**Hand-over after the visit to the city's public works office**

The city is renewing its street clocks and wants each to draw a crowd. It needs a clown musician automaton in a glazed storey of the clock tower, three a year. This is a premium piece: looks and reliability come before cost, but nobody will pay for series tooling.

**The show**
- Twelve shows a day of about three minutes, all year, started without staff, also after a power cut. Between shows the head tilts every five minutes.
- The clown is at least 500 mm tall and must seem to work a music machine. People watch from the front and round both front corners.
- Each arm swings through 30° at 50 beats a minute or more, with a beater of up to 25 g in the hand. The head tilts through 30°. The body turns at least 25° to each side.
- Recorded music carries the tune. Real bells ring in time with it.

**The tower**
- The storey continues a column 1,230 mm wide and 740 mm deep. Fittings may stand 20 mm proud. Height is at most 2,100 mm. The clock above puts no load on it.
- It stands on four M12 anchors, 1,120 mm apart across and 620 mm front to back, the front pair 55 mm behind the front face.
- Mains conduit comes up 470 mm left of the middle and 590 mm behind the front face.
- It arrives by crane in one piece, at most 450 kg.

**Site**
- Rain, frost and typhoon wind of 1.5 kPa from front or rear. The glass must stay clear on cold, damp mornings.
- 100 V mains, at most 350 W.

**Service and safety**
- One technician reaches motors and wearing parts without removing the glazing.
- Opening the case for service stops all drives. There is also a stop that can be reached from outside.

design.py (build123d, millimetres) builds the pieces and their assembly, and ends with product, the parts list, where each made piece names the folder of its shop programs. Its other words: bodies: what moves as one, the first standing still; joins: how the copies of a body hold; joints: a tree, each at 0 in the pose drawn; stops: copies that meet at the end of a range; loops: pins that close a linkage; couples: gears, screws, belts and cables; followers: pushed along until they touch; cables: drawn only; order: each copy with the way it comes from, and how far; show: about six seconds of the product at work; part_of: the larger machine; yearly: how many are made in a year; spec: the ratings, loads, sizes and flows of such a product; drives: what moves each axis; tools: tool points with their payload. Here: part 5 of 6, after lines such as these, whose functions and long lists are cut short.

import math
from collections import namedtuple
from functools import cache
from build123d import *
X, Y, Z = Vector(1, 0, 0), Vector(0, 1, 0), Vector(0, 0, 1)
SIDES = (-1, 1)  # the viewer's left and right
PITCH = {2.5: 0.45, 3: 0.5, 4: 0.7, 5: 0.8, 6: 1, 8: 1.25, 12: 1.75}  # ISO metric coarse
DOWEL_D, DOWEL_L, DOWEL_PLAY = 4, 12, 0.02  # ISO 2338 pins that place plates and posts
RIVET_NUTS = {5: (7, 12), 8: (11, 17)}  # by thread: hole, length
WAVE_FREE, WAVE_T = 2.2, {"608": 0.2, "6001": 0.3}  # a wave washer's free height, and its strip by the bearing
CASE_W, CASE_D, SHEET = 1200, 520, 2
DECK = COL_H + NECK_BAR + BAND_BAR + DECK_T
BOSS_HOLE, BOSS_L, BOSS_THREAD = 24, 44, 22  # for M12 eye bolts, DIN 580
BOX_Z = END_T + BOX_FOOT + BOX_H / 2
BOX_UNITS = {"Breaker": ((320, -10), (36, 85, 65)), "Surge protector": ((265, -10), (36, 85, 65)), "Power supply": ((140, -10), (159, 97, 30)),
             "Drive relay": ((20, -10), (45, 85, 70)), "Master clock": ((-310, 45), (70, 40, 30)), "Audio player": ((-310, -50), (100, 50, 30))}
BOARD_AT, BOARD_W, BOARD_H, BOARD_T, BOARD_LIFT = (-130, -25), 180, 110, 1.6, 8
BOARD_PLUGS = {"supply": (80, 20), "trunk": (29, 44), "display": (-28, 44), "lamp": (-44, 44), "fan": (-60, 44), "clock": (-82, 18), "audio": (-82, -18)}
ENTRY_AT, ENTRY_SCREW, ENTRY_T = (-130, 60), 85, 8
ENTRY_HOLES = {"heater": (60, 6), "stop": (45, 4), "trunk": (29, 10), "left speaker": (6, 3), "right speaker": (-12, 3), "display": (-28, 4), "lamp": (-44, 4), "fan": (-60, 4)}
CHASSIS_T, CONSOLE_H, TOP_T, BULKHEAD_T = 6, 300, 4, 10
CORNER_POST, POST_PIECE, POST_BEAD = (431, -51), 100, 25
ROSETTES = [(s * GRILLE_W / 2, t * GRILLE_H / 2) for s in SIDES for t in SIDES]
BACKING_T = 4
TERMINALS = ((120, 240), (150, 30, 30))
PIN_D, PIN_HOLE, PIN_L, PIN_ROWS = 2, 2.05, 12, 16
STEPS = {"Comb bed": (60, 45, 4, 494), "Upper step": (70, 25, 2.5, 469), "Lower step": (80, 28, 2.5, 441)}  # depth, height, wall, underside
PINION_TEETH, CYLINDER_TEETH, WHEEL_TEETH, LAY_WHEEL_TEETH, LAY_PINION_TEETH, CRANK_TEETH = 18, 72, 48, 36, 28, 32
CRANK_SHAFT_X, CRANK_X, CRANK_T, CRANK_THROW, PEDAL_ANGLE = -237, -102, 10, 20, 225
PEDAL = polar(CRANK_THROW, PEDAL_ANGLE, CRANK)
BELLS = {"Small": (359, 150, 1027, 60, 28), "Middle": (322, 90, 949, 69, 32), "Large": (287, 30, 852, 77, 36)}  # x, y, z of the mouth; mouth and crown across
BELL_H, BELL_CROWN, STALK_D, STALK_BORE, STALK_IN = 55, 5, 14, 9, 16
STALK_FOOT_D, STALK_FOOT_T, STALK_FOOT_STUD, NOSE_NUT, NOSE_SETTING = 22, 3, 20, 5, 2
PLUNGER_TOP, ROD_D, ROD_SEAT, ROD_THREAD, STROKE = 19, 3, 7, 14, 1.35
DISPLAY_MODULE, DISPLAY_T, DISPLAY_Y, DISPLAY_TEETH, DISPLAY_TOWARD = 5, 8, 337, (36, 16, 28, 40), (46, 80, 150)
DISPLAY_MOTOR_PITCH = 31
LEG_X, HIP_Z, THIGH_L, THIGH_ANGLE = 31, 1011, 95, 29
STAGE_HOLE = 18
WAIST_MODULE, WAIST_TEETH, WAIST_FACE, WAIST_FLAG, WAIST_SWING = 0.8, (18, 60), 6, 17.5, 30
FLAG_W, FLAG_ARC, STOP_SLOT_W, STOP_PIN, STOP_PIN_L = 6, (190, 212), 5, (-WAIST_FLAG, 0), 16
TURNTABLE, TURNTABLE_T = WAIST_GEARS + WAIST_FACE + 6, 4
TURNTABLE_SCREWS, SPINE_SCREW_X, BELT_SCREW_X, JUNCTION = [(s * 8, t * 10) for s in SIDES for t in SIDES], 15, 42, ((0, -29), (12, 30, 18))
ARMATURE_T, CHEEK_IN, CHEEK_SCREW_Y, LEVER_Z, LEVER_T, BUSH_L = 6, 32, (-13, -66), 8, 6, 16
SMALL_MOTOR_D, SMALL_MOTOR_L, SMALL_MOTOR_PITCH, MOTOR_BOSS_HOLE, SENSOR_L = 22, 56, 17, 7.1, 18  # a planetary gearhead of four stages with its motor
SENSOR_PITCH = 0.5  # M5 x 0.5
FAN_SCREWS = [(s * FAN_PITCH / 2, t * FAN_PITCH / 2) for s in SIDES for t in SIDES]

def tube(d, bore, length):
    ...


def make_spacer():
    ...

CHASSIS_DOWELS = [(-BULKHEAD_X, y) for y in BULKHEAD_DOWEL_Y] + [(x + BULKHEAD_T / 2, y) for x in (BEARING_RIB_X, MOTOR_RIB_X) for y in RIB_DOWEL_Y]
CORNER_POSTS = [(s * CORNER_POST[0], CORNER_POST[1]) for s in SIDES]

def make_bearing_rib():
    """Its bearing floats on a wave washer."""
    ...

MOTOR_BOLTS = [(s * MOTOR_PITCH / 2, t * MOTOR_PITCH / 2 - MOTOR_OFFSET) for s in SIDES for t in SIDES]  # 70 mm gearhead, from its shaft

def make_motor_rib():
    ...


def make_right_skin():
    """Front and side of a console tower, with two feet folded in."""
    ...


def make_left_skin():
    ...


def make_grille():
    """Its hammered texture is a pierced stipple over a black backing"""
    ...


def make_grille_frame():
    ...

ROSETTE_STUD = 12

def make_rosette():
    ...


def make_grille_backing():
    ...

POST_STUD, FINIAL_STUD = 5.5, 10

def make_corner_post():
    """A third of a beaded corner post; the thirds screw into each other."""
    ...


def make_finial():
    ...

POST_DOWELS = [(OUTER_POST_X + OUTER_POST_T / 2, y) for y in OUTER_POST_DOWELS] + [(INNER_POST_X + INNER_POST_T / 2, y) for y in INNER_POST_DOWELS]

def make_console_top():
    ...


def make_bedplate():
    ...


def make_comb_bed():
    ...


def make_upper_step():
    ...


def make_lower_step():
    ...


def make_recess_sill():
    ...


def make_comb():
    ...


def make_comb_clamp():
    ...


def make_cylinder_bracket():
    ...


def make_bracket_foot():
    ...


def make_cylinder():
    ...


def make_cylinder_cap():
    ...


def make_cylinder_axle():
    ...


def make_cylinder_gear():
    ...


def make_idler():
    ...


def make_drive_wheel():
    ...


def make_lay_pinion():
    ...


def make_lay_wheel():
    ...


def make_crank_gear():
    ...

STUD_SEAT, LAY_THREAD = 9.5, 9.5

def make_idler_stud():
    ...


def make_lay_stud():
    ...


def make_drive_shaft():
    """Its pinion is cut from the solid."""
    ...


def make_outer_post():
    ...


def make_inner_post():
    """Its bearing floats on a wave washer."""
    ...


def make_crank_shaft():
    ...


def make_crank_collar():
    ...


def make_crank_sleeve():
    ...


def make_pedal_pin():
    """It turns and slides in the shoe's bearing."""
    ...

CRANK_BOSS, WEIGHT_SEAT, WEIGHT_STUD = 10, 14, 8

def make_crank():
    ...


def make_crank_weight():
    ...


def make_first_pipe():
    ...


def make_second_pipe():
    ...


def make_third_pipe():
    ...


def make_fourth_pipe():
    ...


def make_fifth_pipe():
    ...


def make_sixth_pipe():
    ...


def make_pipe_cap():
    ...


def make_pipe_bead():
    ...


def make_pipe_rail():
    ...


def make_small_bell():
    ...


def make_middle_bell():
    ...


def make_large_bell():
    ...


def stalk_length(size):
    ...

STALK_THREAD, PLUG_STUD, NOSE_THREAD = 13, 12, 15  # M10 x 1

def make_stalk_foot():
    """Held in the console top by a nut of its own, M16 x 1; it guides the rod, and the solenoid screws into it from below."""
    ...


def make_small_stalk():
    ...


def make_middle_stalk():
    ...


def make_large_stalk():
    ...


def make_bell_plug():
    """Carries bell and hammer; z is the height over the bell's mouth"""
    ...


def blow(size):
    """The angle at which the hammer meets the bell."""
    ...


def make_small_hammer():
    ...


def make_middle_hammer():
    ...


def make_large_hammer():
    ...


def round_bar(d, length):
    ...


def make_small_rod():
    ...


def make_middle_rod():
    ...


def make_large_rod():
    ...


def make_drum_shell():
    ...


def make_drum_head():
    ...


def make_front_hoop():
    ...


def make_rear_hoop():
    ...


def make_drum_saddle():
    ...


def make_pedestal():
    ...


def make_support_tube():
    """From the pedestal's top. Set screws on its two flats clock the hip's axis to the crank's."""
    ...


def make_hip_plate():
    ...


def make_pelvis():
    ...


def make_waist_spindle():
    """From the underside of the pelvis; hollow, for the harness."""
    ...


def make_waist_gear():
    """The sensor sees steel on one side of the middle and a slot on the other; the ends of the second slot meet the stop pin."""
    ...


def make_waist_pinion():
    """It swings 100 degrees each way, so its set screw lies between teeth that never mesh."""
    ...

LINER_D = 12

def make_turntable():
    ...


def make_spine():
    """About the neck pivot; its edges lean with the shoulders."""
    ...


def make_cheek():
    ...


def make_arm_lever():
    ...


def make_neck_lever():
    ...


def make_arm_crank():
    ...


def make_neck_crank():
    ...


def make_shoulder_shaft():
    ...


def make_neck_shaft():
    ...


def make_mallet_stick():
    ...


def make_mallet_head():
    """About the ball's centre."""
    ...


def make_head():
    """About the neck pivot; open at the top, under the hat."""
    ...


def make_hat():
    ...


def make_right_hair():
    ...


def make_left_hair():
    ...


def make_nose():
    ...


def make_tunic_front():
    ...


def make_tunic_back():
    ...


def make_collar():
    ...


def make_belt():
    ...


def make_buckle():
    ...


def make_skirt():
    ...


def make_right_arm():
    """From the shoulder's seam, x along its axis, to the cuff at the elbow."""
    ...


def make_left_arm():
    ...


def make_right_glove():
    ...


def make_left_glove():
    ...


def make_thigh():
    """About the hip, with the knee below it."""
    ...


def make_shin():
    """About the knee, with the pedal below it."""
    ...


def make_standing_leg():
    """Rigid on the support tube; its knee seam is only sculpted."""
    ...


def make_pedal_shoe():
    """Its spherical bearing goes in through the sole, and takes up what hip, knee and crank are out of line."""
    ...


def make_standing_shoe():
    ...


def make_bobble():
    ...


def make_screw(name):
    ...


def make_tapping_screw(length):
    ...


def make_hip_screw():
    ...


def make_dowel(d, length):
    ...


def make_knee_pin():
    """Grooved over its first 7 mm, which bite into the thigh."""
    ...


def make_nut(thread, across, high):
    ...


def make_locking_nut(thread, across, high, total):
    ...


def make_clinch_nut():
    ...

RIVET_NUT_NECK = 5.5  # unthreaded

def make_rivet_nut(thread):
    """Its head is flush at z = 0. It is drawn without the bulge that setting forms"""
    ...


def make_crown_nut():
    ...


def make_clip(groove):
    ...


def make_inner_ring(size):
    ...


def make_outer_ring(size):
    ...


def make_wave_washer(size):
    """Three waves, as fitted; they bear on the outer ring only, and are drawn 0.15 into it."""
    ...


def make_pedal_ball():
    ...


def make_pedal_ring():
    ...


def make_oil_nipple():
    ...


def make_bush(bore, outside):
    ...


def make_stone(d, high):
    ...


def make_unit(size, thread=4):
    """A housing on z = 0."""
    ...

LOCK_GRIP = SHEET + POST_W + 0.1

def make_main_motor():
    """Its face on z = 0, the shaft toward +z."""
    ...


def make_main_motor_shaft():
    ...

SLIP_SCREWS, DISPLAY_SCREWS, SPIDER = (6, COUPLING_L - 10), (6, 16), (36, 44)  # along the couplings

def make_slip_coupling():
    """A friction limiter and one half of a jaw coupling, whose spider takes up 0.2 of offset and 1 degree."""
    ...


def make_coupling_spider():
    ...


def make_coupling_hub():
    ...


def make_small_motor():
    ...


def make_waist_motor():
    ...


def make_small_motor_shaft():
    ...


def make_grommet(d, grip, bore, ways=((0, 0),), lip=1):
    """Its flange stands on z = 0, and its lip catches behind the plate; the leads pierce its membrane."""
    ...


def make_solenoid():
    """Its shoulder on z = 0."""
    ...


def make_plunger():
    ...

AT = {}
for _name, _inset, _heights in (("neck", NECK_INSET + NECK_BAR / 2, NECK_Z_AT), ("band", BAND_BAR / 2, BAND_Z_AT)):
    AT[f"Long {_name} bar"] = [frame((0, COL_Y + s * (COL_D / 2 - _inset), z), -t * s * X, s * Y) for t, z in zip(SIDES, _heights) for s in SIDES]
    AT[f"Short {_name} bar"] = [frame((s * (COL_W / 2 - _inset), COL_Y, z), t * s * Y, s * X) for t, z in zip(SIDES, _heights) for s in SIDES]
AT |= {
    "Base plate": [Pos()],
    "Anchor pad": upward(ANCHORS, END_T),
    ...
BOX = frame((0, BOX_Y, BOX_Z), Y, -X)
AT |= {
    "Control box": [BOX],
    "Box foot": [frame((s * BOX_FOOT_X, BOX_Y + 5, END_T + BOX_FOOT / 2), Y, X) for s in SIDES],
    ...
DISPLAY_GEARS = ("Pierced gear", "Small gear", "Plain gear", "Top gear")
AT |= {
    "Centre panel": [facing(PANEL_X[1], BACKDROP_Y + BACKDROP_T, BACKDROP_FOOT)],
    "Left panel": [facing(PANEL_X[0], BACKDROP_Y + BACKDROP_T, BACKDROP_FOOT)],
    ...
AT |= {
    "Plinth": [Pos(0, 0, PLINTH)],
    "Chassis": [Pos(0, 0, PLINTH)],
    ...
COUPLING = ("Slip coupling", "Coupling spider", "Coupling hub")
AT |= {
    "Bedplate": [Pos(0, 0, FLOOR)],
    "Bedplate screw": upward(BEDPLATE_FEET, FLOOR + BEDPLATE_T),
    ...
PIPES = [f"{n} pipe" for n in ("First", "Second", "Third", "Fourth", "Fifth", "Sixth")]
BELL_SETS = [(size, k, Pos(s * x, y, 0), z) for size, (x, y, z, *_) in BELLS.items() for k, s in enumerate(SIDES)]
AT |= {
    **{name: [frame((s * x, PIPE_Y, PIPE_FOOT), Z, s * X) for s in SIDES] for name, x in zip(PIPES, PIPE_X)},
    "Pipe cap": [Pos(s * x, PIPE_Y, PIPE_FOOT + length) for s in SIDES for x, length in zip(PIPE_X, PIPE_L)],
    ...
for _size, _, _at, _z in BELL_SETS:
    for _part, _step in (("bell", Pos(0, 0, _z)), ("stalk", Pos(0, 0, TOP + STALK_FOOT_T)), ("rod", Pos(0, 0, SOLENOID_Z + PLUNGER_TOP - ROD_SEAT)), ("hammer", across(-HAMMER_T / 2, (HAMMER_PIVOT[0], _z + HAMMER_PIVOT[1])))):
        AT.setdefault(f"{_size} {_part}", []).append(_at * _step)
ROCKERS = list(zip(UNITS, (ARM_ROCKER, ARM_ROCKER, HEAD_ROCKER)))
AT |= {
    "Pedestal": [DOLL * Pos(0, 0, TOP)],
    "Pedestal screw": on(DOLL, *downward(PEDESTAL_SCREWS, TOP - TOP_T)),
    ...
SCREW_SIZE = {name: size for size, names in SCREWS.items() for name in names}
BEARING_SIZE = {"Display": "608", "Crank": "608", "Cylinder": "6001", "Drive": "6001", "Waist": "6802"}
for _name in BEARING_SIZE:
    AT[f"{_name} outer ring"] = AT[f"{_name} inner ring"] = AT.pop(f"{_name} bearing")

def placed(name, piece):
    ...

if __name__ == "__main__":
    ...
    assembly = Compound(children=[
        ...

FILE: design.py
        AT["Bearing rib"][0] * make_bearing_rib(),  # Bearing rib-1
        AT["Motor rib"][0] * make_motor_rib(),  # Motor rib-1
        AT["Left skin"][0] * make_left_skin(),  # Left skin-1
        AT["Right skin"][0] * make_right_skin(),  # Right skin-1
        *placed("Skin screw", make_screw(SCREW_SIZE["Skin screw"])),  # Skin screw
        *placed("Grille", make_grille()),  # Grille
        *placed("Grille frame", make_grille_frame()),  # Grille frame
        *placed("Rosette", make_rosette()),  # Rosette
        *placed("Grille backing", make_grille_backing()),  # Grille backing
        *placed("Corner post", make_corner_post()),  # Corner post
        *placed("Finial", make_finial()),  # Finial
        *placed("Finial nut", make_nut(4, 7, 3.2)),  # Finial nut
        AT["Console top"][0] * make_console_top(),  # Console top-1
        *placed("Top screw", make_screw(SCREW_SIZE["Top screw"])),  # Top screw
        *placed("Stage screw", make_screw(SCREW_SIZE["Stage screw"])),  # Stage screw
        AT["Terminal block"][0] * make_unit(TERMINALS[1]),  # Terminal block-1
        *placed("Terminal screw", make_screw(SCREW_SIZE["Terminal screw"])),  # Terminal screw
        AT["Bedplate"][0] * make_bedplate(),  # Bedplate-1
        *placed("Bedplate screw", make_screw(SCREW_SIZE["Bedplate screw"])),  # Bedplate screw
        AT["Comb bed"][0] * make_comb_bed(),  # Comb bed-1
        AT["Upper step"][0] * make_upper_step(),  # Upper step-1
        AT["Lower step"][0] * make_lower_step(),  # Lower step-1
        *placed("Step screw", make_screw(SCREW_SIZE["Step screw"])),  # Step screw
        *placed("Step nut", make_rivet_nut(5)),  # Step nut
        AT["Bedplate nut"][0] * make_clinch_nut(),  # Bedplate nut-1
        *placed("Comb nut", make_rivet_nut(8)),  # Comb nut
        *placed("Foot nut", make_locking_nut(5, 8, 4.7, 6.2)),  # Foot nut
        AT["Recess sill"][0] * make_recess_sill(),  # Recess sill-1
        AT["Comb"][0] * make_comb(),  # Comb-1
        AT["Comb clamp"][0] * make_comb_clamp(),  # Comb clamp-1
        *placed("Comb screw", make_screw(SCREW_SIZE["Comb screw"])),  # Comb screw
        *placed("Cylinder bracket", make_cylinder_bracket()),  # Cylinder bracket
        *placed("Bracket foot", make_bracket_foot()),  # Bracket foot
        *placed("Bracket screw", make_screw(SCREW_SIZE["Bracket screw"])),  # Bracket screw
        *placed("Foot screw", make_screw(SCREW_SIZE["Foot screw"])),  # Foot screw
        AT["Cylinder"][0] * make_cylinder(),  # Cylinder-1
        AT["Cylinder axle"][0] * make_cylinder_axle(),  # Cylinder axle-1
        *placed("Cylinder cap", make_cylinder_cap()),  # Cylinder cap
        *placed("Cylinder pin", make_dowel(PIN_D, PIN_L)),  # Cylinder pin
        AT["Cylinder gear"][0] * make_cylinder_gear(),  # Cylinder gear-1
        AT["Idler"][0] * make_idler(),  # Idler-1
        AT["Idler stud"][0] * make_idler_stud(),  # Idler stud-1
        *placed("Gear bush", make_bush(10, 14)),  # Gear bush
        *placed("Stud clip", make_clip(7)),  # Stud clip
        AT["Drive shaft"][0] * make_drive_shaft(),  # Drive shaft-1
        AT["Drive wheel"][0] * make_drive_wheel(),  # Drive wheel-1
        AT["Slip coupling"][0] * make_slip_coupling(),  # Slip coupling-1
        AT["Coupling spider"][0] * make_coupling_spider(),  # Coupling spider-1
        AT["Coupling hub"][0] * make_coupling_hub(),  # Coupling hub-1
        AT["Drive washer"][0] * make_wave_washer("6001"),  # Drive washer-1
        *placed("Slip set screw", make_screw(SCREW_SIZE["Slip set screw"])),  # Slip set screw
        AT["Main motor"][0] * make_main_motor(),  # Main motor-1
        AT["Main motor shaft"][0] * make_main_motor_shaft(),  # Main motor shaft-1
        *placed("Main motor screw", make_screw(SCREW_SIZE["Main motor screw"])),  # Main motor screw
        AT["Outer post"][0] * make_outer_post(),  # Outer post-1
        AT["Inner post"][0] * make_inner_post(),  # Inner post-1
        AT["Lay stud"][0] * make_lay_stud(),  # Lay stud-1
        AT["Lay nut"][0] * make_nut(8, 13, 6.8),  # Lay nut-1
        AT["Oil nipple"][0] * make_oil_nipple(),  # Oil nipple-1
        AT["Lay wheel"][0] * make_lay_wheel(),  # Lay wheel-1
        AT["Lay pinion"][0] * make_lay_pinion(),  # Lay pinion-1
        AT["Crank gear"][0] * make_crank_gear(),  # Crank gear-1
        AT["Crank shaft"][0] * make_crank_shaft(),  # Crank shaft-1
        AT["Crank collar"][0] * make_crank_collar(),  # Crank collar-1
        AT["Crank washer"][0] * make_wave_washer("608"),  # Crank washer-1
        AT["Crank sleeve"][0] * make_crank_sleeve(),  # Crank sleeve-1
        AT["Crank"][0] * make_crank(),  # Crank-1
        AT["Crank weight"][0] * make_crank_weight(),  # Crank weight-1
        AT["Pedal pin"][0] * make_pedal_pin(),  # Pedal pin-1
        *placed("Hub set screw", make_screw(SCREW_SIZE["Hub set screw"])),  # Hub set screw
        AT["Crank set screw"][0] * make_screw(SCREW_SIZE["Crank set screw"]),  # Crank set screw-1
        *placed("First pipe", make_first_pipe()),  # First pipe
        *placed("Second pipe", make_second_pipe()),  # Second pipe
        *placed("Third pipe", make_third_pipe()),  # Third pipe
        *placed("Fourth pipe", make_fourth_pipe()),  # Fourth pipe
        *placed("Fifth pipe", make_fifth_pipe()),  # Fifth pipe
        *placed("Sixth pipe", make_sixth_pipe()),  # Sixth pipe
        *placed("Pipe cap", make_pipe_cap()),  # Pipe cap
        *placed("Pipe bead", make_pipe_bead()),  # Pipe bead
        *placed("Pipe rail", make_pipe_rail()),  # Pipe rail
        *placed("Stalk foot", make_stalk_foot()),  # Stalk foot
        *placed("Stalk nut", make_nut(16, 24, 8)),  # Stalk nut
        *placed("Solenoid nut", make_nut(10, 16, NOSE_NUT)),  # Solenoid nut
        *placed("Solenoid", make_solenoid()),  # Solenoid
        *placed("Plunger", make_plunger()),  # Plunger
        *placed("Rod nut", make_nut(3, 5.5, 2.4)),  # Rod nut
        *placed("Bell plug", make_bell_plug()),  # Bell plug
        *placed("Hammer pin", make_dowel(2, 12)),  # Hammer pin
        *placed("Crown nut", make_crown_nut()),  # Crown nut
        AT["Rear hoop"][0] * make_rear_hoop(),  # Rear hoop-1
        *placed("Drum head", make_drum_head()),  # Drum head
        AT["Drum shell"][0] * make_drum_shell(),  # Drum shell-1
        AT["Front hoop"][0] * make_front_hoop(),  # Front hoop-1
        *placed("Tension rod", make_screw(SCREW_SIZE["Tension rod"])),  # Tension rod
        *placed("Drum saddle", make_drum_saddle()),  # Drum saddle
        *placed("Small bell", make_small_bell()),  # Small bell
        *placed("Small stalk", make_small_stalk()),  # Small stalk
        *placed("Small rod", make_small_rod()),  # Small rod
        *placed("Small hammer", make_small_hammer()),  # Small hammer
        *placed("Middle bell", make_middle_bell()),  # Middle bell
        *placed("Middle stalk", make_middle_stalk()),  # Middle stalk
        *placed("Middle rod", make_middle_rod()),  # Middle rod
        *placed("Middle hammer", make_middle_hammer()),  # Middle hammer
        *placed("Large bell", make_large_bell()),  # Large bell
        *placed("Large stalk", make_large_stalk()),  # Large stalk
        *placed("Large rod", make_large_rod()),  # Large rod
        *placed("Large hammer", make_large_hammer()),  # Large hammer
        AT["Pedestal"][0] * make_pedestal(),  # Pedestal-1
        *placed("Pedestal screw", make_screw(SCREW_SIZE["Pedestal screw"])),  # Pedestal screw
        AT["Support tube"][0] * make_support_tube(),  # Support tube-1
        AT["Pedestal set screw"][0] * make_screw(SCREW_SIZE["Pedestal set screw"]),  # Pedestal set screw-1
        AT["Hip set screw"][0] * make_screw(SCREW_SIZE["Hip set screw"]),  # Hip set screw-1
        AT["Standing shoe"][0] * make_standing_shoe(),  # Standing shoe-1
        AT["Standing leg"][0] * make_standing_leg(),  # Standing leg-1
        AT["Hip plate"][0] * make_hip_plate(),  # Hip plate-1
        *placed("Spacer", make_spacer()),  # Spacer
        *placed("Pelvis screw", make_screw(SCREW_SIZE["Pelvis screw"])),  # Pelvis screw
        AT["Pelvis"][0] * make_pelvis(),  # Pelvis-1
        AT["Hip screw"][0] * make_hip_screw(),  # Hip screw-1
        AT["Thigh"][0] * make_thigh(),  # Thigh-1
        AT["Shin"][0] * make_shin(),  # Shin-1
        AT["Knee pin"][0] * make_knee_pin(),  # Knee pin-1
        AT["Pedal shoe"][0] * make_pedal_shoe(),  # Pedal shoe-1
        *placed("Bobble", make_bobble()),  # Bobble
        *placed("Doll bush", make_bush(6, 10)),  # Doll bush
        *placed("Leg bush", make_bush(6, 10)),  # Leg bush
        AT["Pedal ball"][0] * make_pedal_ball(),  # Pedal ball-1
        AT["Pedal ring"][0] * make_pedal_ring(),  # Pedal ring-1
        AT["Waist spindle"][0] * make_waist_spindle(),  # Waist spindle-1
        AT["Waist clip"][0] * make_clip(12),  # Waist clip-1
        AT["Waist gear"][0] * make_waist_gear(),  # Waist gear-1
        AT["Stop pin"][0] * make_dowel(DOWEL_D, STOP_PIN_L),  # Stop pin-1
        AT["Waist pinion"][0] * make_waist_pinion(),  # Waist pinion-1
        AT["Waist motor"][0] * make_waist_motor(),  # Waist motor-1
        AT["Waist motor shaft"][0] * make_small_motor_shaft(),  # Waist motor shaft-1
        AT["Pinion set screw"][0] * make_screw(SCREW_SIZE["Pinion set screw"]),  # Pinion set screw-1
        *placed("Small motor screw", make_screw(SCREW_SIZE["Small motor screw"])),  # Small motor screw
        *placed("Home sensor", round_bar(5, SENSOR_L)),  # Home sensor
        *placed("Sensor nut", make_nut(5, 8, 2.5)),  # Sensor nut
        AT["Skirt"][0] * make_skirt(),  # Skirt-1
        *placed("Skirt screw", make_screw(SCREW_SIZE["Skirt screw"])),  # Skirt screw
        AT["Turntable"][0] * make_turntable(),  # Turntable-1
        AT["Waist liner"][0] * tube(LINER_D - 0.1, LINER_D - 2.5, TURNTABLE_T),  # Waist liner-1
        AT["Stage grommet"][0] * make_grommet(STAGE_HOLE, TOP_T, 14.5, lip=0.4),  # Stage grommet-1
        *placed("Turntable screw", make_screw(SCREW_SIZE["Turntable screw"])),  # Turntable screw
        AT["Spine"][0] * make_spine(),  # Spine-1
        *placed("Spine screw", make_screw(SCREW_SIZE["Spine screw"])),  # Spine screw
        AT["Junction block"][0] * make_unit(JUNCTION[1], 3),  # Junction block-1
        AT["Belt"][0] * make_belt(),  # Belt-1
        *placed("Belt screw", make_screw(SCREW_SIZE["Belt screw"])),  # Belt screw
        AT["Buckle"][0] * make_buckle(),  # Buckle-1
        AT["Buckle stone"][0] * make_stone(17, 5),  # Buckle stone-1
        *placed("Cheek", make_cheek()),  # Cheek
        *placed("Cheek screw", make_screw(SCREW_SIZE["Cheek screw"])),  # Cheek screw
        *placed("Arm motor", make_small_motor()),  # Arm motor
        AT["Head motor"][0] * make_small_motor(),  # Head motor-1
        *placed("Arm motor shaft", make_small_motor_shaft()),  # Arm motor shaft
        AT["Head motor shaft"][0] * make_small_motor_shaft(),  # Head motor shaft-1
        *placed("Arm crank", make_arm_crank()),  # Arm crank
        AT["Neck crank"][0] * make_neck_crank(),  # Neck crank-1
        *placed("Crank pin", make_dowel(4, 12)),  # Crank pin
        *placed("Motor set screw", make_screw(SCREW_SIZE["Motor set screw"])),  # Motor set screw
        *placed("Arm lever", make_arm_lever()),  # Arm lever
        AT["Neck lever"][0] * make_neck_lever(),  # Neck lever-1
        *placed("Lever set screw", make_screw(SCREW_SIZE["Lever set screw"])),  # Lever set screw
        *placed("Shoulder shaft", make_shoulder_shaft()),  # Shoulder shaft
        AT["Neck shaft"][0] * make_neck_shaft(),  # Neck shaft-1
        AT["Tunic front"][0] * make_tunic_front(),  # Tunic front-1
        AT["Tunic back"][0] * make_tunic_back(),  # Tunic back-1
        *placed("Tunic screw", make_tapping_screw(16)),  # Tunic screw
        AT["Collar"][0] * make_collar(),  # Collar-1
        AT["Left arm"][0] * make_left_arm(),  # Left arm-1
        AT["Right arm"][0] * make_right_arm(),  # Right arm-1
        AT["Left glove"][0] * make_left_glove(),  # Left glove-1
        AT["Right glove"][0] * make_right_glove(),  # Right glove-1
        *placed("Arm screw", make_screw(SCREW_SIZE["Arm screw"])),  # Arm screw
        *placed("Mallet stick", make_mallet_stick()),  # Mallet stick
        *placed("Mallet head", make_mallet_head()),  # Mallet head
        AT["Head"][0] * make_head(),  # Head-1
        *placed("Head screw", make_screw(SCREW_SIZE["Head screw"])),  # Head screw
        AT["Hat"][0] * make_hat(),  # Hat-1
        AT["Hat screw"][0] * make_tapping_screw(13),  # Hat screw-1
        AT["Left hair"][0] * make_left_hair(),  # Left hair-1
        AT["Right hair"][0] * make_right_hair(),  # Right hair-1
        AT["Nose"][0] * make_nose(),  # Nose-1
        *placed("Eye", make_stone(11, 2.6)),  # Eye
        *placed("Hat stone", make_stone(4.5, 2.4)),  # Hat stone
        *placed("Skirt stone", make_stone(8, 3)),  # Skirt stone
        *placed("Display outer ring", make_outer_ring("608")),  # Display outer ring
        *placed("Display inner ring", make_inner_ring("608")),  # Display inner ring
        *placed("Crank outer ring", make_outer_ring("608")),  # Crank outer ring
        *placed("Crank inner ring", make_inner_ring("608")),  # Crank inner ring
        *placed("Cylinder outer ring", make_outer_ring("6001")),  # Cylinder outer ring
        *placed("Cylinder inner ring", make_inner_ring("6001")),  # Cylinder inner ring
        *placed("Drive outer ring", make_outer_ring("6001")),  # Drive outer ring
        *placed("Drive inner ring", make_inner_ring("6001")),  # Drive inner ring
        *placed("Waist outer ring", make_outer_ring("6802")),  # Waist outer ring
        *placed("Waist inner ring", make_inner_ring("6802")),  # Waist inner ring
    ])

# ---- The product
def copies(*names):
    """Every copy of these pieces; a name with its number is one copy."""
    return [copy for name in names for copy in ([f"{name}-{k + 1}" for k in range(len(AT[name]))] if name in AT else [name])]


def some(name, *numbers):
    return [f"{name}-{k}" for k in numbers]


def place(copy):
    name, _, number = copy.rpartition("-")
    return AT[name][int(number) - 1]


def listed(vector):
    return [round(v, 9) for v in vector]


def axis_of(copy, way=Z):
    at = place(copy)
    return (at * Pos(way)).position - at.position


def made(material, finish, *names, **more):
    return {name: {"folder": name.lower().replace(" ", "_"), "material": material, "finish": finish, **more} for name in names}


def bought(what, finish, grams, *names, **more):
    return {name: {"bought": what, "finish": finish, "grams": grams, **more} for name in names}


def thread(male, d, start, end, pitch=None):
    return {"male": male, "d": d, "pitch": pitch or PITCH[d], "from": listed(start), "to": listed(end)}


def tapped(points, d, top, depth):
    return [thread(False, d, (x, y, top), (x, y, top - depth)) for x, y in points]


WHITE, GOLD, PALE_GOLD, COPPER_GOLD = "#eeeef6 paint", "#c8a45c metal", "#d2b681 metal", "#d09a66 metal"
SKIN_WHITE, GREEN, RED = "#ecebe4 paint", "#4fae80 paint", "#c02820 plastic"
FOAM = "soft self-adhesive EPDM foam strip 10 x 6"
SLIP_COUPLING = "friction slip coupling with elastic jaw coupling, 10 / 10, set to 2.5 N m"
SMALL_MOTOR_THREADS = tapped([(s * SMALL_MOTOR_PITCH / 2, 0) for s in SIDES], 2.5, 0, 6)
PIECES = {
    **made("mild steel S235", WHITE, "Base plate", "Anchor pad", "Column shell", "Column back", "Speaker panel", "Cap plate", "Long neck bar", "Short neck bar", "Long band bar", "Short band bar", "Deck", "Ceiling", "Front post",
           "Rear post", "Backdrop rail", "Roof rail", "Roof", "Bearer", "Glazing bead", "Left wall", "Door", "Door stiffener", "Door landing", "Rear wall", "Rear hatch", "Left jamb", "Right jamb", "Control box", "Box lid",
           "Upper shell", "Anchor cover", "Back landing", "Panel rib", "Hatch post", "Hatch rib", "Jamb bead", "Box foot"),
    **made("mild steel S235", WHITE, "Lifting boss", threads=tapped([(0, 0)], 12, 0, BOSS_THREAD)),
    **made("stainless steel 304", "stainless steel", "Support tube", "Spacer"),
    **made("stainless steel 420", "stainless steel", "Lock cam", *[f"{size} hammer" for size in BELLS]),
    **made("stainless steel 420", "stainless steel", *[f"{size} rod" for size in BELLS], threads=[thread(True, 3, (0, 0, 0), (0, 0, ROD_THREAD))]),
    **made("stainless steel 303", "stainless steel", "Display arbor", "Cylinder axle", "Idler stud", "Pedal pin", "Drive shaft", "Crank shaft", "Waist spindle", "Shoulder shaft", "Neck shaft", "Arm crank", "Neck crank"),  # pedal pin and crank shaft from cold-drawn bar that yields at 500 MPa or more
    **made("stainless steel 303", "stainless steel", "Lay stud", threads=[thread(True, 8, (0, 0, -STUD_SEAT - 2), (0, 0, -STUD_SEAT - LAY_THREAD))]),
    **made("steel C45", "zinc steel", "Idler", "Drive wheel", "Waist gear"),
    **made("brass C260", COPPER_GOLD, "Side strip", "Trim"),
    **made("brass C260", "#f6e7b8 paint", "Plinth"),
    **made("brass C260", "brass", "Left skin", "Right skin", "Grille frame", "Bedplate", "Comb bed", "Upper step", "Lower step", "Comb", "Comb clamp", "Bracket foot", *PIPES, "Drum shell", "Front hoop",
           "Rear hoop", "Drum saddle", "Console top", "Arm lever", "Neck lever", "Mallet stick"),
    **made("brass C260", PALE_GOLD, "Grille"),
    **made("brass C260", "brass", "Crank", threads=[thread(False, 5, (0, -WEIGHT_SEAT, CRANK_T / 2), (0, -4, CRANK_T / 2))]),
    **made("brass C360", "brass", "Recess sill", "Cylinder bracket", "Cylinder", "Cylinder cap", "Cylinder gear", "Lay pinion", "Lay wheel", "Crank gear", "Crank sleeve", "Crank collar", "Pipe cap", "Pipe bead",
           "Pipe rail", "Small bell", "Middle bell", "Large bell", "Pedestal", "Waist pinion", "Mallet head"),
    **made("brass C360", "brass", "Rosette", threads=[thread(True, 4, (0, 0, -1.5), (0, 0, -ROSETTE_STUD))]),
    **made("brass C360", "brass", "Finial", threads=[thread(True, 4, (0, 0, -1.5), (0, 0, -FINIAL_STUD))]),
    **made("brass C360", "brass", "Crank weight", threads=[thread(True, 5, (0, 0, -1.5), (0, 0, -WEIGHT_STUD))]),
    **made("brass C360", "brass", "Corner post", threads=[thread(True, 4, (0, 0, -1.5), (0, 0, -POST_STUD)), *tapped([(0, 0)], 4, POST_PIECE, 8)]),
    **made("brass C360", "brass", "Bell plug", threads=[thread(True, 10, (0, 0, STALK_IN - 2), (0, 0, STALK_IN - PLUG_STUD), 1), thread(True, 5, (0, 0, BELL_H - BELL_CROWN + 1.5), (0, 0, BELL_H + 5.5))]),
    **made("brass C360", "brass", "Stalk foot", threads=[thread(True, 16, (0, 0, -2), (0, 0, -STALK_FOOT_STUD), 1), thread(True, 10, (0, 0, STALK_FOOT_T + 2), (0, 0, STALK_FOOT_T + PLUG_STUD), 1),
                                                         thread(False, 10, (0, 0, -STALK_FOOT_STUD), (0, 0, NOSE_THREAD - STALK_FOOT_STUD), 1)]),
    **{name: piece for size in BELLS for name, piece in made("brass C360", "brass", f"{size} stalk", threads=[
        thread(False, 10, (0, 0, 0), (0, 0, STALK_THREAD), 1), thread(False, 10, (0, 0, stalk_length(size)), (0, 0, stalk_length(size) - STALK_THREAD), 1)]).items()},
    **made("aluminium 6061-T6", "#5f5558 paint", "Centre panel"),
    **made("aluminium 6061-T6", "#6d625d paint", "Side panel", "Left panel"),
    **made("aluminium 6061-T6", PALE_GOLD, *DISPLAY_GEARS),
    **made("aluminium 6061-T6", GOLD, "Left bulkhead", "Right bulkhead"),
    **made("aluminium 6061-T6", GOLD, "Chassis", threads=tapped(CORNER_POSTS, 4, CHASSIS_T, CHASSIS_T)),
    **made("aluminium 6061-T6", "black anodised aluminium", "Grille backing", threads=tapped(ROSETTES, 4, BACKING_T, BACKING_T)),
    **made("aluminium 6061-T6", "aluminium", "Gear bridge", "Motor plate", "Bearing rib", "Motor rib", "Outer post", "Inner post", "Hip plate", "Pelvis", "Turntable", "Spine", "Cheek"),
    **made("plywood", "#d0ad84 paint", "Drum head"),
    **made("FR4", "green", "Sequencer board"),
    **made("PA12", SKIN_WHITE, "Left arm", "Right arm", "Thigh", "Shin", "Standing leg"),
    **made("PA12", "#f2e4dc paint", "Head"),
    **made("PA12", "#d5e8da paint", "Tunic front", "Tunic back"),
    **made("PA12", "#b4d8e6 paint", "Skirt"),
    **made("PA12", GREEN, "Collar", "Left glove", "Right glove", "Bobble"),
    **made("PA12", "#72a898 paint", "Hat"),
    **made("PA12", "#a68cc4 paint", "Left hair", "Right hair"),
    **made("PA12", "#c8476a paint", "Nose"),
    **made("PA12", "#54423f paint", "Belt", "Buckle"),
    **made("PA12", "#4f8fc0 paint", "Pedal shoe", "Standing shoe"),
    **{name: {"bought": size, "finish": "brass" if name in ("Tension rod", "Comb screw", "Foot screw", "Strip screw", "Trim screw", "Top screw") else "stainless steel"} for name, size in SCREW_SIZE.items()},
    **{f"{name} {ring} ring": {"bought": f"BEARING {size}"} for name, size in BEARING_SIZE.items() for ring in ("inner", "outer")},
    **{name: {"bought": size} for name, size in {
        "Tunic screw": "TAPPING 2.9x16", "Hat screw": "TAPPING 2.9x13", "Cylinder pin": f"ISO2338 {PIN_D}x{PIN_L}", "Arbor clip": "DIN6799 6", "Stud clip": "DIN6799 7",
        "Waist clip": "DIN6799 12", "Sensor nut": "ISO4035 M5x0.5", "Lock nut": "ISO4035 M16x1", "Inlet nut": "ISO4035 M16x1.5", "Finial nut": "ISO4032 M4", "Rod nut": "ISO4032 M3",
        "Speaker nut": "ISO10511 M4", "Earth nut": "ISO10511 M4", "Foot nut": "ISO7040 M5", "Box nut": "CLINCH M4", "Bedplate nut": "CLINCH M4", "Earth stud": "STUD M4x12",
        "Standoff": "STANDOFF M3x8", "Hatch standoff": "STANDOFF M4x6", "Lid standoff": "STANDOFF M4x6", "Door magnet": "MAGNET 12x5", "Back standoff": "STANDOFF M4x6", "Cover standoff": "STANDOFF M4x6",
        "Roof screw": "ISO4017 M12x20", "Dowel pin": f"ISO2338 {DOWEL_D}x{DOWEL_L}", "Stop pin": f"ISO2338 {DOWEL_D}x{STOP_PIN_L}", "Stalk nut": "ISO4035 M16x1", "Solenoid nut": "ISO4035 M10x1",
        "Lay nut": "ISO4032 M8"}.items()},
    **{name: {"bought": f"small-head rivet nut M{d}", "finish": "stainless steel", "grams": grams, "material": "stainless steel 304", "threads": [thread(False, d, (0, 0, -RIVET_NUT_NECK), (0, 0, -RIVET_NUTS[d][1]))]}
       for name, d, grams in (("Frame nut", 5, 1.7), ("Step nut", 5, 1.7), ("Comb nut", 8, 5.7))},
    **bought("hardened dowel pin DIN 6325 2 x 12", "steel", 0.3, "Hammer pin", material="bearing steel 100Cr6"),
    **bought("hardened dowel pin DIN 6325 4 x 12", "steel", 1.2, "Crank pin", material="bearing steel 100Cr6"),
    **bought("spherical plain bearing GE 6 C, 6 x 14 x 6, PTFE-lined", "steel", 2, "Pedal ball", "Pedal ring", material="bearing steel 100Cr6"),
    **bought(f"wave spring washer for a 6001 bearing, {WAVE_T['6001']} thick, {WAVE_FREE} high when free", "blackened steel", 0.4, "Drive washer", material="spring steel", flexible=True),
    **bought(f"wave spring washer for a 608 bearing, {WAVE_T['608']} thick, {WAVE_FREE} high when free", "blackened steel", 0.2, "Crank washer", material="spring steel", flexible=True),
    **bought("drive-in oil nipple 4", "brass", 0.8, "Oil nipple", material="brass C360"),
    **bought("grooved pin 4 x 40, grooved at one end", "stainless steel", 4, "Knee pin", material="stainless steel 303"),
    "Crown nut": {"bought": "DIN1587 M5", "finish": "brass"},
    **bought("shoulder screw ISO 7379 6 x 50, M5", "stainless steel", 14, "Hip screw", material="stainless steel 304", threads=[thread(True, 5, (0, 0, -50), (0, 0, -59.5))]),
    **bought("sintered bronze bush 6 x 10 x 16", "bronze", 5, "Doll bush", material="sintered bronze"),
    **bought("graphite-plugged bronze bush 6 x 10 x 16", "bronze", 6, "Leg bush", material="phosphor bronze"),
    **bought("sintered bronze bush 10 x 14 x 16", "bronze", 8, "Gear bush", material="sintered bronze"),
    **bought("slumped and laminated safety glass 8 mm (4 + 4), to size", "clear", 33500, "Pane", material="glass"),
    **bought("finned EPDM glazing channel for 8 mm glass, floor 4", "grey rubber", 200, "Pane gasket", material="rubber EPDM"),
    **bought("finned EPDM glazing channel for 8 mm glass, floor 2", "grey rubber", 130, "Pane seal", material="rubber EPDM"),
    **{name: {"bought": FOAM, "finish": "black rubber", "grams": grams, "material": "foam"} for name, grams in (("Door seal", 24), ("Hatch seal", 27), ("Lid seal", 15), ("Back seal", 22), ("Cover seal", 5))},
    **bought("flat-back glass doll's eye 11", "#3a3450 plastic", 1, "Eye", material="glass"),
    **bought("flat-back glass stone 4.5", "#f4f4f4 plastic", 0.1, "Hat stone", material="glass"),
    **bought("flat-back glass stone 8", "#3f72a0 plastic", 0.3, "Skirt stone", material="glass"),
    **bought("flat-back glass cabochon 17", "#d8406a plastic", 2, "Buckle stone", material="glass"),
    **bought("weld-on steel butt hinge 60 x 42", WHITE, 30, "Frame leaf", "Door leaf", material="mild steel S235"),
    **bought("keyed and sealed quarter-turn cabinet lock with handle, M16 x 1 with two flats", "chrome", 35, "Lock body", threads=[thread(True, 16, (0, 0, 0), (0, 0, -20), 1)]),
    **bought("keyed and sealed quarter-turn cabinet lock with handle, M16 x 1 with two flats", "chrome", 95, "Lock handle", threads=[thread(False, 4, (0, 0, -LOCK_GRIP - 3.8), (0, 0, 6.2 - LOCK_GRIP))]),
    **bought("filter fan 120 mm 24 V 6 W with thermostat, 100 m3/h, IP54", "black plastic", 260, "Fan", threads=tapped(FAN_SCREWS, 4, 25, 25)),
    **bought("exhaust filter 120 mm, IP54", "black plastic", 90, "Exhaust filter", threads=tapped(FAN_SCREWS, 4, 15, 15)),
    **bought("sealed mains inlet socket 100 V 12 A, live, neutral and earth, M16 x 1.5", "nickel", 25, "Mains inlet", threads=[thread(True, 16, (0, 0, 0), (0, 0, -12), 1.5)]),
    **bought("LED lamp bar 24 V 12 W", "white plastic", 380, "Lamp bar"),
    **bought("finned resistance demisting heater 100 V 150 W, sealed to IP44, earthed, with thermostat, 85 C limiter and thermal fuse", "aluminium", 1300, "Heater"),
    **bought("latching stop button 24 V 3 A in a box", "#d02a20 plastic", 120, "Stop button"),
    **bought("latching stop button 24 V 3 A with key release, 22 mm, IP66", "#d02a20 plastic", 70, "Outer stop", threads=[thread(True, 22, (0, 0, -SHEET), (0, 0, -14), 1)]),
    **bought("lock nut M22 x 1 for panel switches", "nickel", 10, "Stop nut", threads=[thread(False, 22, (0, 0, 0), (0, 0, 6), 1)]),
    **bought("magnetic door switch 24 V 0.5 A", "black plastic", 20, "Door switch"),
    **bought("earth-leakage breaker and isolator, 2 poles, 100 V 6 A 30 mA", "light grey plastic", 220, "Breaker"),
    **bought("surge protector 100 V", "light grey plastic", 200, "Surge protector"),
    **bought("enclosed power supply 100 V to 24 V 150 W", "aluminium", 480, "Power supply"),
    **bought("safety relay, coil 24 V, contacts 8 A", "#e0b820 plastic", 240, "Drive relay"),
    **bought("battery-backed master clock 24 V 1 W", "dark grey plastic", 90, "Master clock"),
    **bought("audio player with amplifier 24 V 2 x 10 W", "dark grey plastic", 150, "Audio player"),
    **bought("sealed cable entry plate IP54, with M4 inserts", "black plastic", 55, "Cable entry", threads=tapped([(s * ENTRY_SCREW, 0) for s in SIDES], 4, ENTRY_T, ENTRY_T)),
    **bought("terminal block 32 ways 24 V 10 A, with a keyed plug for each lead", "light grey plastic", 140, "Terminal block"),
    **bought("plug-in junction block 12 ways 24 V 2 A", "white plastic", 9, "Junction block"),
    **bought("weatherproof speaker 100 mm 8 ohm 10 W", "black plastic", 420, "Speaker"),
    **bought("inductive proximity sensor M5 x 0.5, 24 V PNP, 1.5 mm on all metals", "stainless steel", 4, "Home sensor", threads=[thread(True, 5, (0, 0, 0), (0, 0, SENSOR_L), SENSOR_PITCH)]),
    **bought(SLIP_COUPLING, "steel", 190, "Slip coupling", threads=[thread(False, 6, (14, 0, SLIP_SCREWS[0]), (4, 0, SLIP_SCREWS[0]))]),
    **bought(SLIP_COUPLING, RED, 3, "Coupling spider"),
    **bought(SLIP_COUPLING, "aluminium", 35, "Coupling hub", threads=[thread(False, 6, (15, 0, SLIP_SCREWS[1]), (4, 0, SLIP_SCREWS[1]))]),
    **bought("rigid shaft coupling 8 / 6", "stainless steel", 30, "Display coupling", threads=[thread(False, 4, (9, 0, z), (2.5, 0, z)) for z in DISPLAY_SCREWS]),
    **bought("rubber membrane grommet 40", "black rubber", 5, "Trunk grommet", "Service grommet", "Chassis grommet", material="rubber EPDM"),
    **bought("rubber membrane grommet 16", "black rubber", 1, "Lamp grommet", material="rubber EPDM"),
    **bought("rubber grommet 18", "black rubber", 1, "Stage grommet", material="rubber EPDM"),
    **bought("nylon cable bush 12, plain", "black plastic", 0.2, "Waist liner", material="PA6"),
    **bought("ribbed plug for 20 x 20 x 2 box section", "white plastic", 2, "Bead plug", material="LDPE"),
    **bought("ribbed plug for 40 x 20 x 2 box section", "white plastic", 3, "Stiffener plug", material="LDPE"),
    **bought("DC gear motor 24 V 20 W, 75:1, 20 rpm, 5 N m, 70 mm flange", "dark grey paint", 1400, "Main motor", threads=tapped(MOTOR_BOLTS, 5, 0, 12)),
    **bought("DC gear motor 24 V 20 W, 75:1, 20 rpm, 5 N m, 70 mm flange", "steel", 30, "Main motor shaft"),
    **bought("DC gear motor 37 mm 24 V 4 W, 810:1, 4 rpm, 1.5 N m", "steel", 200, "Display motor", threads=tapped([(s * DISPLAY_MOTOR_PITCH / 2, 0) for s in SIDES], 3, 0, 6)),
    **bought("DC gear motor 37 mm 24 V 4 W, 810:1, 4 rpm, 1.5 N m", "steel", 5, "Display motor shaft"),
    **bought("push solenoid 20 mm 24 V 8 W with return spring and felt stop, M10 x 1 nose", "zinc steel", 65, "Solenoid", threads=[thread(True, 10, (0, 0, 0), (0, 0, 14), 1)]),
    **bought("push solenoid 20 mm 24 V 8 W with return spring and felt stop, M10 x 1 nose", "steel", 25, "Plunger", threads=tapped([(0, 0)], 3, PLUNGER_TOP, 10)),
}
for _name, _gearing in (("Arm", "100:1, 58 rpm, 0.25 N m"), ("Head", "400:1, 14 rpm, 0.5 N m"), ("Waist", "330:1, 17 rpm, 0.5 N m, with Hall encoder")):
    PIECES |= bought(f"planetary gear motor 22 mm 24 V 3 W, {_gearing}", "steel", 90, f"{_name} motor", threads=SMALL_MOTOR_THREADS)
    PIECES |= bought(f"planetary gear motor 22 mm 24 V 3 W, {_gearing}", "steel", 2, f"{_name} motor shaft")

BELL_NAMES = [f"{size.lower()} {('left', 'right')[k]}" for size, k, *_ in BELL_SETS]
LIMBS = ("left arm", "right arm", "head")


def arm_body(k, side):
    return some("Arm lever", k) + some("Lever set screw", k) + some("Shoulder shaft", k) + some("Arm screw", k) + some("Mallet stick", k) + some("Mallet head", k) + copies(f"{side} arm", f"{side} glove")


def crank_body(k):
    return [("Arm crank-1", "Arm crank-2", "Neck crank-1")[k - 1], ("Arm motor shaft-1", "Arm motor shaft-2", "Head motor shaft-1")[k - 1], f"Crank pin-{k}", f"Motor set screw-{k}"]


BODIES = {
    "frame": ["Base plate-1"],
    "door": copies("Door", "Door stiffener", "Stiffener plug", "Door seal", "Door leaf", "Lock body", "Lock nut", "Door magnet-1"),
    "lock": copies("Lock handle", "Lock cam", "Cam screw"),
    "drive shaft": copies("Drive shaft", "Drive wheel", "Hub set screw-1", "Drive inner ring", *COUPLING, "Slip set screw", "Main motor shaft"),  # the coupling's halves part in a jam
    "idler": copies("Idler", "Gear bush-1"),
    "cylinder": copies("Cylinder", "Cylinder axle", "Cylinder cap", "Cylinder pin", "Cylinder gear", "Cylinder inner ring"),
    "lay gears": copies("Lay pinion", "Lay wheel", "Gear bush-2", "Gear bush-3"),
    "foot crank": copies("Crank shaft", "Crank gear", "Hub set screw-2", "Crank inner ring", "Crank collar", "Crank sleeve", "Crank", "Crank weight", "Crank set screw", "Pedal pin"),
    "thigh": copies("Thigh", "Leg bush-1", "Leg bush-2", "Knee pin"),
    "shin": copies("Shin", "Pedal shoe", "Bobble-1", "Pedal ball", "Pedal ring"),
    "waist pinion": copies("Waist pinion", "Pinion set screw", "Waist motor shaft"),
    "torso": copies("Waist spindle", "Waist gear", "Waist clip", "Waist inner ring", "Turntable", "Waist liner", "Turntable screw", "Spine", "Spine screw", "Junction block", "Belt", "Belt screw", "Buckle", "Buckle stone", "Cheek",
                    "Cheek screw", "Arm motor", "Head motor", "Tunic front", "Tunic back", "Tunic screw", "Collar") + some("Small motor screw", *range(1, 7)) + some("Home sensor", 1, 2, 3)
    + some("Sensor nut", 1, 2, 3) + copies("Doll bush"),
    "left arm": arm_body(1, "Left"),
    "right arm": arm_body(2, "Right"),
    "head": copies("Neck lever", "Lever set screw-3", "Neck shaft", "Head", "Head screw", "Hat", "Hat screw", "Left hair", "Right hair", "Nose", "Eye", "Hat stone"),
    **{f"{limb} crank": crank_body(k + 1) for k, limb in enumerate(LIMBS)},
    **{name.lower(): copies(name, f"Display arbor-{k}", f"Arbor clip-{k}", *some("Display inner ring", k, k + 4), *("Display coupling", "Display set screw", "Display motor shaft") * (k == 1)) for k, name in enumerate(DISPLAY_GEARS, 1)},
    **{f"{name} plunger": [f"Plunger-{n + 1}", f"{size} rod-{k + 1}", f"Rod nut-{n + 1}"] for n, (name, (size, k, *_)) in enumerate(zip(BELL_NAMES, BELL_SETS))},
    **{f"{name} hammer": [f"{size} hammer-{k + 1}"] for name, (size, k, *_) in zip(BELL_NAMES, BELL_SETS)},
}


def joined(how, host, *guests):
    return [[guest, copies(host)[0], how] for guest in copies(*guests)]


def paired(how, guests, hosts):
    return [[a, b, how] for a, b in zip(copies(*guests), copies(*hosts), strict=True)]


def ring(name, k):
    """The four bars of the lower (0) or upper (1) ring."""
    return some(f"Long {name} bar", 2 * k + 1, 2 * k + 2), some(f"Short {name} bar", 2 * k + 1, 2 * k + 2)


def bars(name, k):
    return sum(ring(name, k), [])


# Set screws, and all screws in doll, bells and gear train, go in with medium threadlocker. Roof and jambs are bedded, and the glazing is capped, with silicone sealant. Neither is listed
JOINS = [
    # MIG welds; every seam that the weather reaches is welded from end to end
    *joined("weld", "Base plate", "Anchor pad", "Column shell", "Box foot", "Back landing"),
    *joined("weld", "Control box", "Box foot"),
    *paired("weld", ["Cap plate"] * 2 + ["Back landing", "Column back"], ["Column shell", "Upper shell", "Back landing", "Column back", "Column shell", "Upper shell"]),
    *[[a, b, "weld"] for k in (0, 1) for name in ("neck", "band") for a in ring(name, k)[0] for b in ring(name, k)[1]],
    *[join for k in (0, 1) for join in joined("weld", f"Cap plate-{k + 1}", *bars("neck", k)) + joined("weld", ("Deck", "Ceiling")[k], *bars("band", k))],
    *paired("weld", ["Long neck bar", "Short neck bar"], ["Long band bar", "Short band bar"]),
    *joined("weld", "Deck", "Front post", "Rear post", "Hatch post", "Left wall", "Rear wall", "Bearer", "Glazing bead-1", "Door landing"),
    *joined("weld", "Ceiling", "Front post", "Rear post", "Hatch post", "Left wall", "Rear wall", "Glazing bead-2", "Door landing"),
    *joined("weld", "Backdrop rail", "Rear post"),
    *joined("weld", "Left wall", "Front post-1", "Rear post-1"),
    *joined("weld", "Door landing", "Front post-2", "Rear post-2"),
    *joined("weld", "Rear wall", "Rear post", "Hatch post", "Frame leaf"),
    *joined("weld", "Door", "Door stiffener", "Door leaf"),
    *joined("weld", "Rear hatch", "Hatch rib"),
    *joined("weld", "Speaker panel", "Panel rib"),
    *paired("weld", ["Jamb bead"], ["Left jamb", "Right jamb"]),
    *joined("weld", "Upper shell", "Roof rail"),
    *paired("weld", ["Lifting boss"], ["Roof rail"] * 2),
    # Soft solder
    *paired("solder", ["Pipe cap"], [f"{name}-{k}" for k in (1, 2) for name in PIPES]),
    *paired("solder", ["Pipe bead"], [f"{name}-{k}" for k in (1, 2) for name in PIPES[:-1]]),
    *paired("solder", ["Pipe bead"], [f"{name}-{k}" for k in (1, 2) for name in PIPES[1:]]),
    *[[f"{name}-{k}", f"Pipe rail-{k}", "solder"] for k in (1, 2) for name in PIPES],
    *paired("solder", ["Mallet head"], ["Mallet stick"]),
    *joined("solder", "Drum shell", "Drum saddle"),
    *joined("solder", "Lay pinion", "Lay wheel"),
    # Clinched fasteners and rivet nuts
    *joined("press", "Control box", "Standoff", "Lid standoff", "Box nut", "Earth stud-1"),
    *joined("press", "Rear wall", "Hatch standoff"),
    *joined("press", "Back landing", "Back standoff"),
    *joined("press", "Column shell", "Cover standoff"),
    *paired("press", ["Earth stud-2", "Bedplate nut"], ["Box lid", "Bedplate"]),
    *paired("crimp", ["Frame nut"], ["Front post-1"] * 3 + ["Front post-2"] * 3 + ["Backdrop rail"] * 6 + ["Roof rail-2"] * 6 + ["Long band bar-1"] * 2),
    *paired("crimp", ["Step nut", "Comb nut"], [name for name in STEPS for _ in SIDES] + ["Comb bed"] * 4),
    # Press fits
    *paired("press", ["Bead plug", "Stiffener plug"], ["Glazing bead-1"] * 2 + ["Glazing bead-2"] * 2 + ["Door stiffener"] * 2),
    *joined("press", "Gear bridge", "Display outer ring"),
    *paired("press", ["Display inner ring"], ["Display arbor"] * 2),
    *paired("press", DISPLAY_GEARS, ["Display arbor"]),
    *joined("press", "Cylinder", "Cylinder cap"),
    *joined("press", "Cylinder axle", "Cylinder cap", "Cylinder gear", "Cylinder inner ring"),
    *paired("press", ["Cylinder outer ring", "Drive outer ring-1", "Crank outer ring-1"], ["Cylinder bracket", "Left bulkhead", "Outer post"]),
    *joined("press", "Drive shaft", "Drive inner ring"),
    *joined("press", "Crank shaft", "Crank inner ring", "Crank collar"),
    *paired("press", ["Dowel pin", "Stop pin", "Oil nipple"], ["Chassis"] * len(CHASSIS_DOWELS) + ["Console top"] * len(POST_DOWELS) + ["Pelvis", "Inner post"]),
    *paired("press", ["Idler stud", "Lay stud", "Gear bush-1", "Pedal pin"], ["Left bulkhead", "Outer post", "Idler", "Crank"]),
    *joined("press", "Lay pinion", "Gear bush-2", "Gear bush-3"),
    *paired("press", ["Hammer pin"], ["Bell plug"]),
    *joined("press", "Pelvis", "Waist outer ring"),
    *joined("press", "Waist spindle", "Waist inner ring", "Waist gear"),
    *paired("press", ["Doll bush", "Knee pin"], ["Cheek", "Spine", "Thigh"]),
    *paired("press", ["Crank pin"], ["Arm crank", "Neck crank"]),
    # Grommets; and the collar, which lies on the shoulders under the head
    *paired("snap", [f"{name} grommet" for name in ("Trunk", "Service", "Chassis", "Lamp", "Stage")], ["Deck", "Deck", "Chassis", "Ceiling", "Console top"]),
    *paired("rests", ["Collar"] * 2, ["Tunic front", "Tunic back"]),
    # Epoxy; silicone on the glass, and contact adhesive on the foam seals
    *joined("glue", "Cylinder", "Cylinder pin"),
    *paired("glue", ["Leg bush", "Pedal ring", "Waist liner"], ["Thigh", "Thigh", "Pedal shoe", "Turntable"]),
    *joined("glue", "Pane", "Pane gasket", "Pane seal"),
    *joined("glue", "Drum shell", "Drum head"),
    *paired("glue", ["Door magnet", "Door seal", "Hatch seal", "Lid seal", "Back seal", "Cover seal"], ["Door", "Hatch rib-2", "Door", "Rear hatch", "Box lid", "Speaker panel", "Anchor cover"]),
    *joined("glue", "Standing leg", "Standing shoe", "Support tube"),
    *paired("glue", ["Bobble", "Pedal shoe", "Left glove", "Right glove", "Mallet stick"], ["Pedal shoe", "Standing shoe", "Shin", "Left arm", "Right arm", "Left glove", "Right glove"]),
    *paired("glue", ["Buckle", "Buckle stone"], ["Tunic front", "Buckle"]),
    *joined("glue", "Head", "Left hair", "Right hair", "Nose", "Eye"),
    *joined("glue", "Hat", "Hat stone"),
    *joined("glue", "Skirt", "Skirt stone"),
]


def hinge(name, base, moves, copy, span=None, way=Z, **more):
    """A hinge through the origin of that copy."""
    return {"name": name, "type": "hinge", "on": base, "moves": moves, "at": listed(place(copy).position), "axis": listed(axis_of(copy, way)), **({"range": span} if span else {}), **more}


def swing(rocker):
    limit = round(math.degrees(math.asin(rocker.throw / rocker.centres))) + 0.5
    return [-limit - rocker.pose, limit - rocker.pose]


LIMB_JOINTS, LIMB_LEVERS = ("left shoulder", "right shoulder", "head tilt"), copies("Arm lever", "Neck lever")
JOINTS = [
    hinge("main drive", "frame", "drive shaft", "Drive shaft-1"),
    hinge("idler", "frame", "idler", "Idler-1"),
    hinge("cylinder", "frame", "cylinder", "Cylinder-1"),
    hinge("lay gears", "frame", "lay gears", "Lay pinion-1"),
    hinge("foot crank", "frame", "foot crank", "Crank-1"),
    hinge("hip", "frame", "thigh", "Thigh-1", [-22, 11], X),
    hinge("knee", "thigh", "shin", "Shin-1", [-9, 39], X),
    hinge("body turn", "frame", "torso", "Waist spindle-1", [-WAIST_SWING, WAIST_SWING]),
    hinge("waist pinion", "frame", "waist pinion", "Waist pinion-1"),
    *[hinge(name, "torso", limb, lever, swing(rocker)) for name, limb, lever, (_, rocker) in zip(LIMB_JOINTS, LIMBS, LIMB_LEVERS, ROCKERS)],
    *[hinge(f"{limb} crank", "torso", f"{limb} crank", crank_body(k + 1)[0]) for k, limb in enumerate(LIMBS)],
    *[hinge(name.lower(), "frame", name.lower(), f"{name}-1") for name in DISPLAY_GEARS],
    *[{**hinge(f"{name} plunger", "frame", f"{name} plunger", f"Plunger-{n + 1}", [0, STROKE]), "type": "slide"} for n, name in enumerate(BELL_NAMES)],
    *[hinge(f"{name} hammer", "frame", f"{name} hammer", BODIES[f"{name} hammer"][0], [0, round(blow(size), 1)]) for name, (size, *_) in zip(BELL_NAMES, BELL_SETS)],
    hinge("lock", "door", "lock", "Lock handle-1", holds_by=["Lock handle-1", "Lock body-1"]),  # stops inside the lock end its turn at 0 and 90
    hinge("service door", "frame", "door", "Door leaf-1", [0, 180], after={"lock": 90}, holds_by="hand"),
]


def mesh(follows, drive, ratio, wheel, driver):
    return {"follows": follows, "drive": drive, "ratio": -ratio, "between": copies(wheel, driver)}


COUPLES = [
    mesh("idler", "main drive", PINION_TEETH / CYLINDER_TEETH, "Idler", "Drive shaft"),
    mesh("cylinder", "idler", 1, "Cylinder gear", "Idler"),
    mesh("lay gears", "main drive", WHEEL_TEETH / LAY_WHEEL_TEETH, "Lay wheel", "Drive wheel"),
    mesh("foot crank", "lay gears", LAY_PINION_TEETH / CRANK_TEETH, "Crank gear", "Lay pinion"),
    mesh("waist pinion", "body turn", WAIST_TEETH[1] / WAIST_TEETH[0], "Waist pinion", "Waist gear"),
    *[mesh(DISPLAY_GEARS[k + 1].lower(), DISPLAY_GEARS[k].lower(), DISPLAY_TEETH[k] / DISPLAY_TEETH[k + 1], DISPLAY_GEARS[k + 1], DISPLAY_GEARS[k]) for k in range(3)],
]
LOOPS = [
    {"between": ["shin", "foot crank"], "at": [-LEG_X, *PEDAL], "axis": [1, 0, 0]},
    *[{"between": [limb, f"{limb} crank"], "type": "slot", "at": listed((place(f"Crank pin-{k + 1}") * Pos(0, 0, LEVER_Z + 2)).position), "axis": listed(axis_of(lever)), "along": listed(axis_of(lever, Y))}
      for k, (limb, lever) in enumerate(zip(LIMBS, LIMB_LEVERS))],
]


def drive(joint, by, rated, peak, speed):
    return {"joint": joint, "by": by, "rated": rated, "peak": peak, "speed": speed, "brake": False}


# At the motor's shaft, but for the body turn. A slotted lever gives at least 2.8 times its crank's torque: 0.7 N m at a shoulder, 1.4 at the neck.
DRIVES = [
    drive("main drive", copies("Main motor", "Main motor shaft"), 2.5, 2.5, 120),
    drive("body turn", copies("Waist motor", "Waist motor shaft"), 1.5, 3, 30),
    drive("left arm crank", ["Arm motor-1", "Arm motor shaft-1"], 0.25, 0.6, 350),
    drive("right arm crank", ["Arm motor-2", "Arm motor shaft-2"], 0.25, 0.6, 350),
    drive("head crank", copies("Head motor", "Head motor shaft"), 0.5, 1, 78),
    drive("pierced gear", copies("Display motor", "Display motor shaft"), 1.5, 3, 24),
    *[drive(f"{name} plunger", [f"Solenoid-{n + 1}", f"Plunger-{n + 1}"], 10, 15, 150) for n, name in enumerate(BELL_NAMES)],
]


def lead(d, *corners, body="frame", then=None, finish="black rubber"):
    """A cable round these corners; then is (the corner from which it lies on another body, that body)."""
    spots, through = [Vector(c) for c in corners], []
    ways = [(b - a).normalized() for a, b in zip(spots, spots[1:])]
    for k, (p, u, v) in enumerate(zip(spots, ways[:1] + ways, ways + ways[-1:])):
        back, host = 3.3 * d * math.tan(math.radians(u.get_angle(v)) / 2), then[1] if then and k >= then[0] else body
        through += [[host, listed(q), listed(w)] for q, w in ([(p - u * back, u), (p + v * back, v)] if back > 1e-3 else [(p, u)])]
    return {"d": d, "finish": finish, "through": through}


def twin(*corners, body="torso"):
    """The red and the black lead of a small motor, side by side."""
    return [lead(1.2, *[Vector(c) + s * Vector(0.4, 0.4, 0.4) for c in corners], body=body, finish=finish) for s, finish in zip(SIDES, (RED, "black rubber"))]


def boxed(*points):
    return [(BOX * Pos(*p)).position for p in points]


def terminal(unit, end, across=0, z=20):
    """A point on the top (1) or bottom (-1) face of a unit in the control box."""
    (x, y), size = BOX_UNITS[unit]
    return (x + across, y + end * size[1] / 2, z)


def jumper(d, a, b, y, finish="black rubber"):
    return lead(d, *boxed(a, (a[0], y, a[2]), (b[0], y, b[2]), b), finish=finish)


def plug(name):
    return (BOARD_AT[0] + BOARD_PLUGS[name][0], BOARD_AT[1] + BOARD_PLUGS[name][1], BOARD_LIFT + BOARD_T)


def entry(name, y):
    return (ENTRY_AT[0] + ENTRY_HOLES[name][0], y, ENTRY_AT[1])


UNDER_DECK = DECK - 58  # the height at which cables cross the sill


def outgoing(name, *start):
    """From inside the control box up through its cable entry."""
    return boxed(*(start or (plug(name), entry(name, plug(name)[1]))), entry(name, UNDER_DECK - BOX_Z))
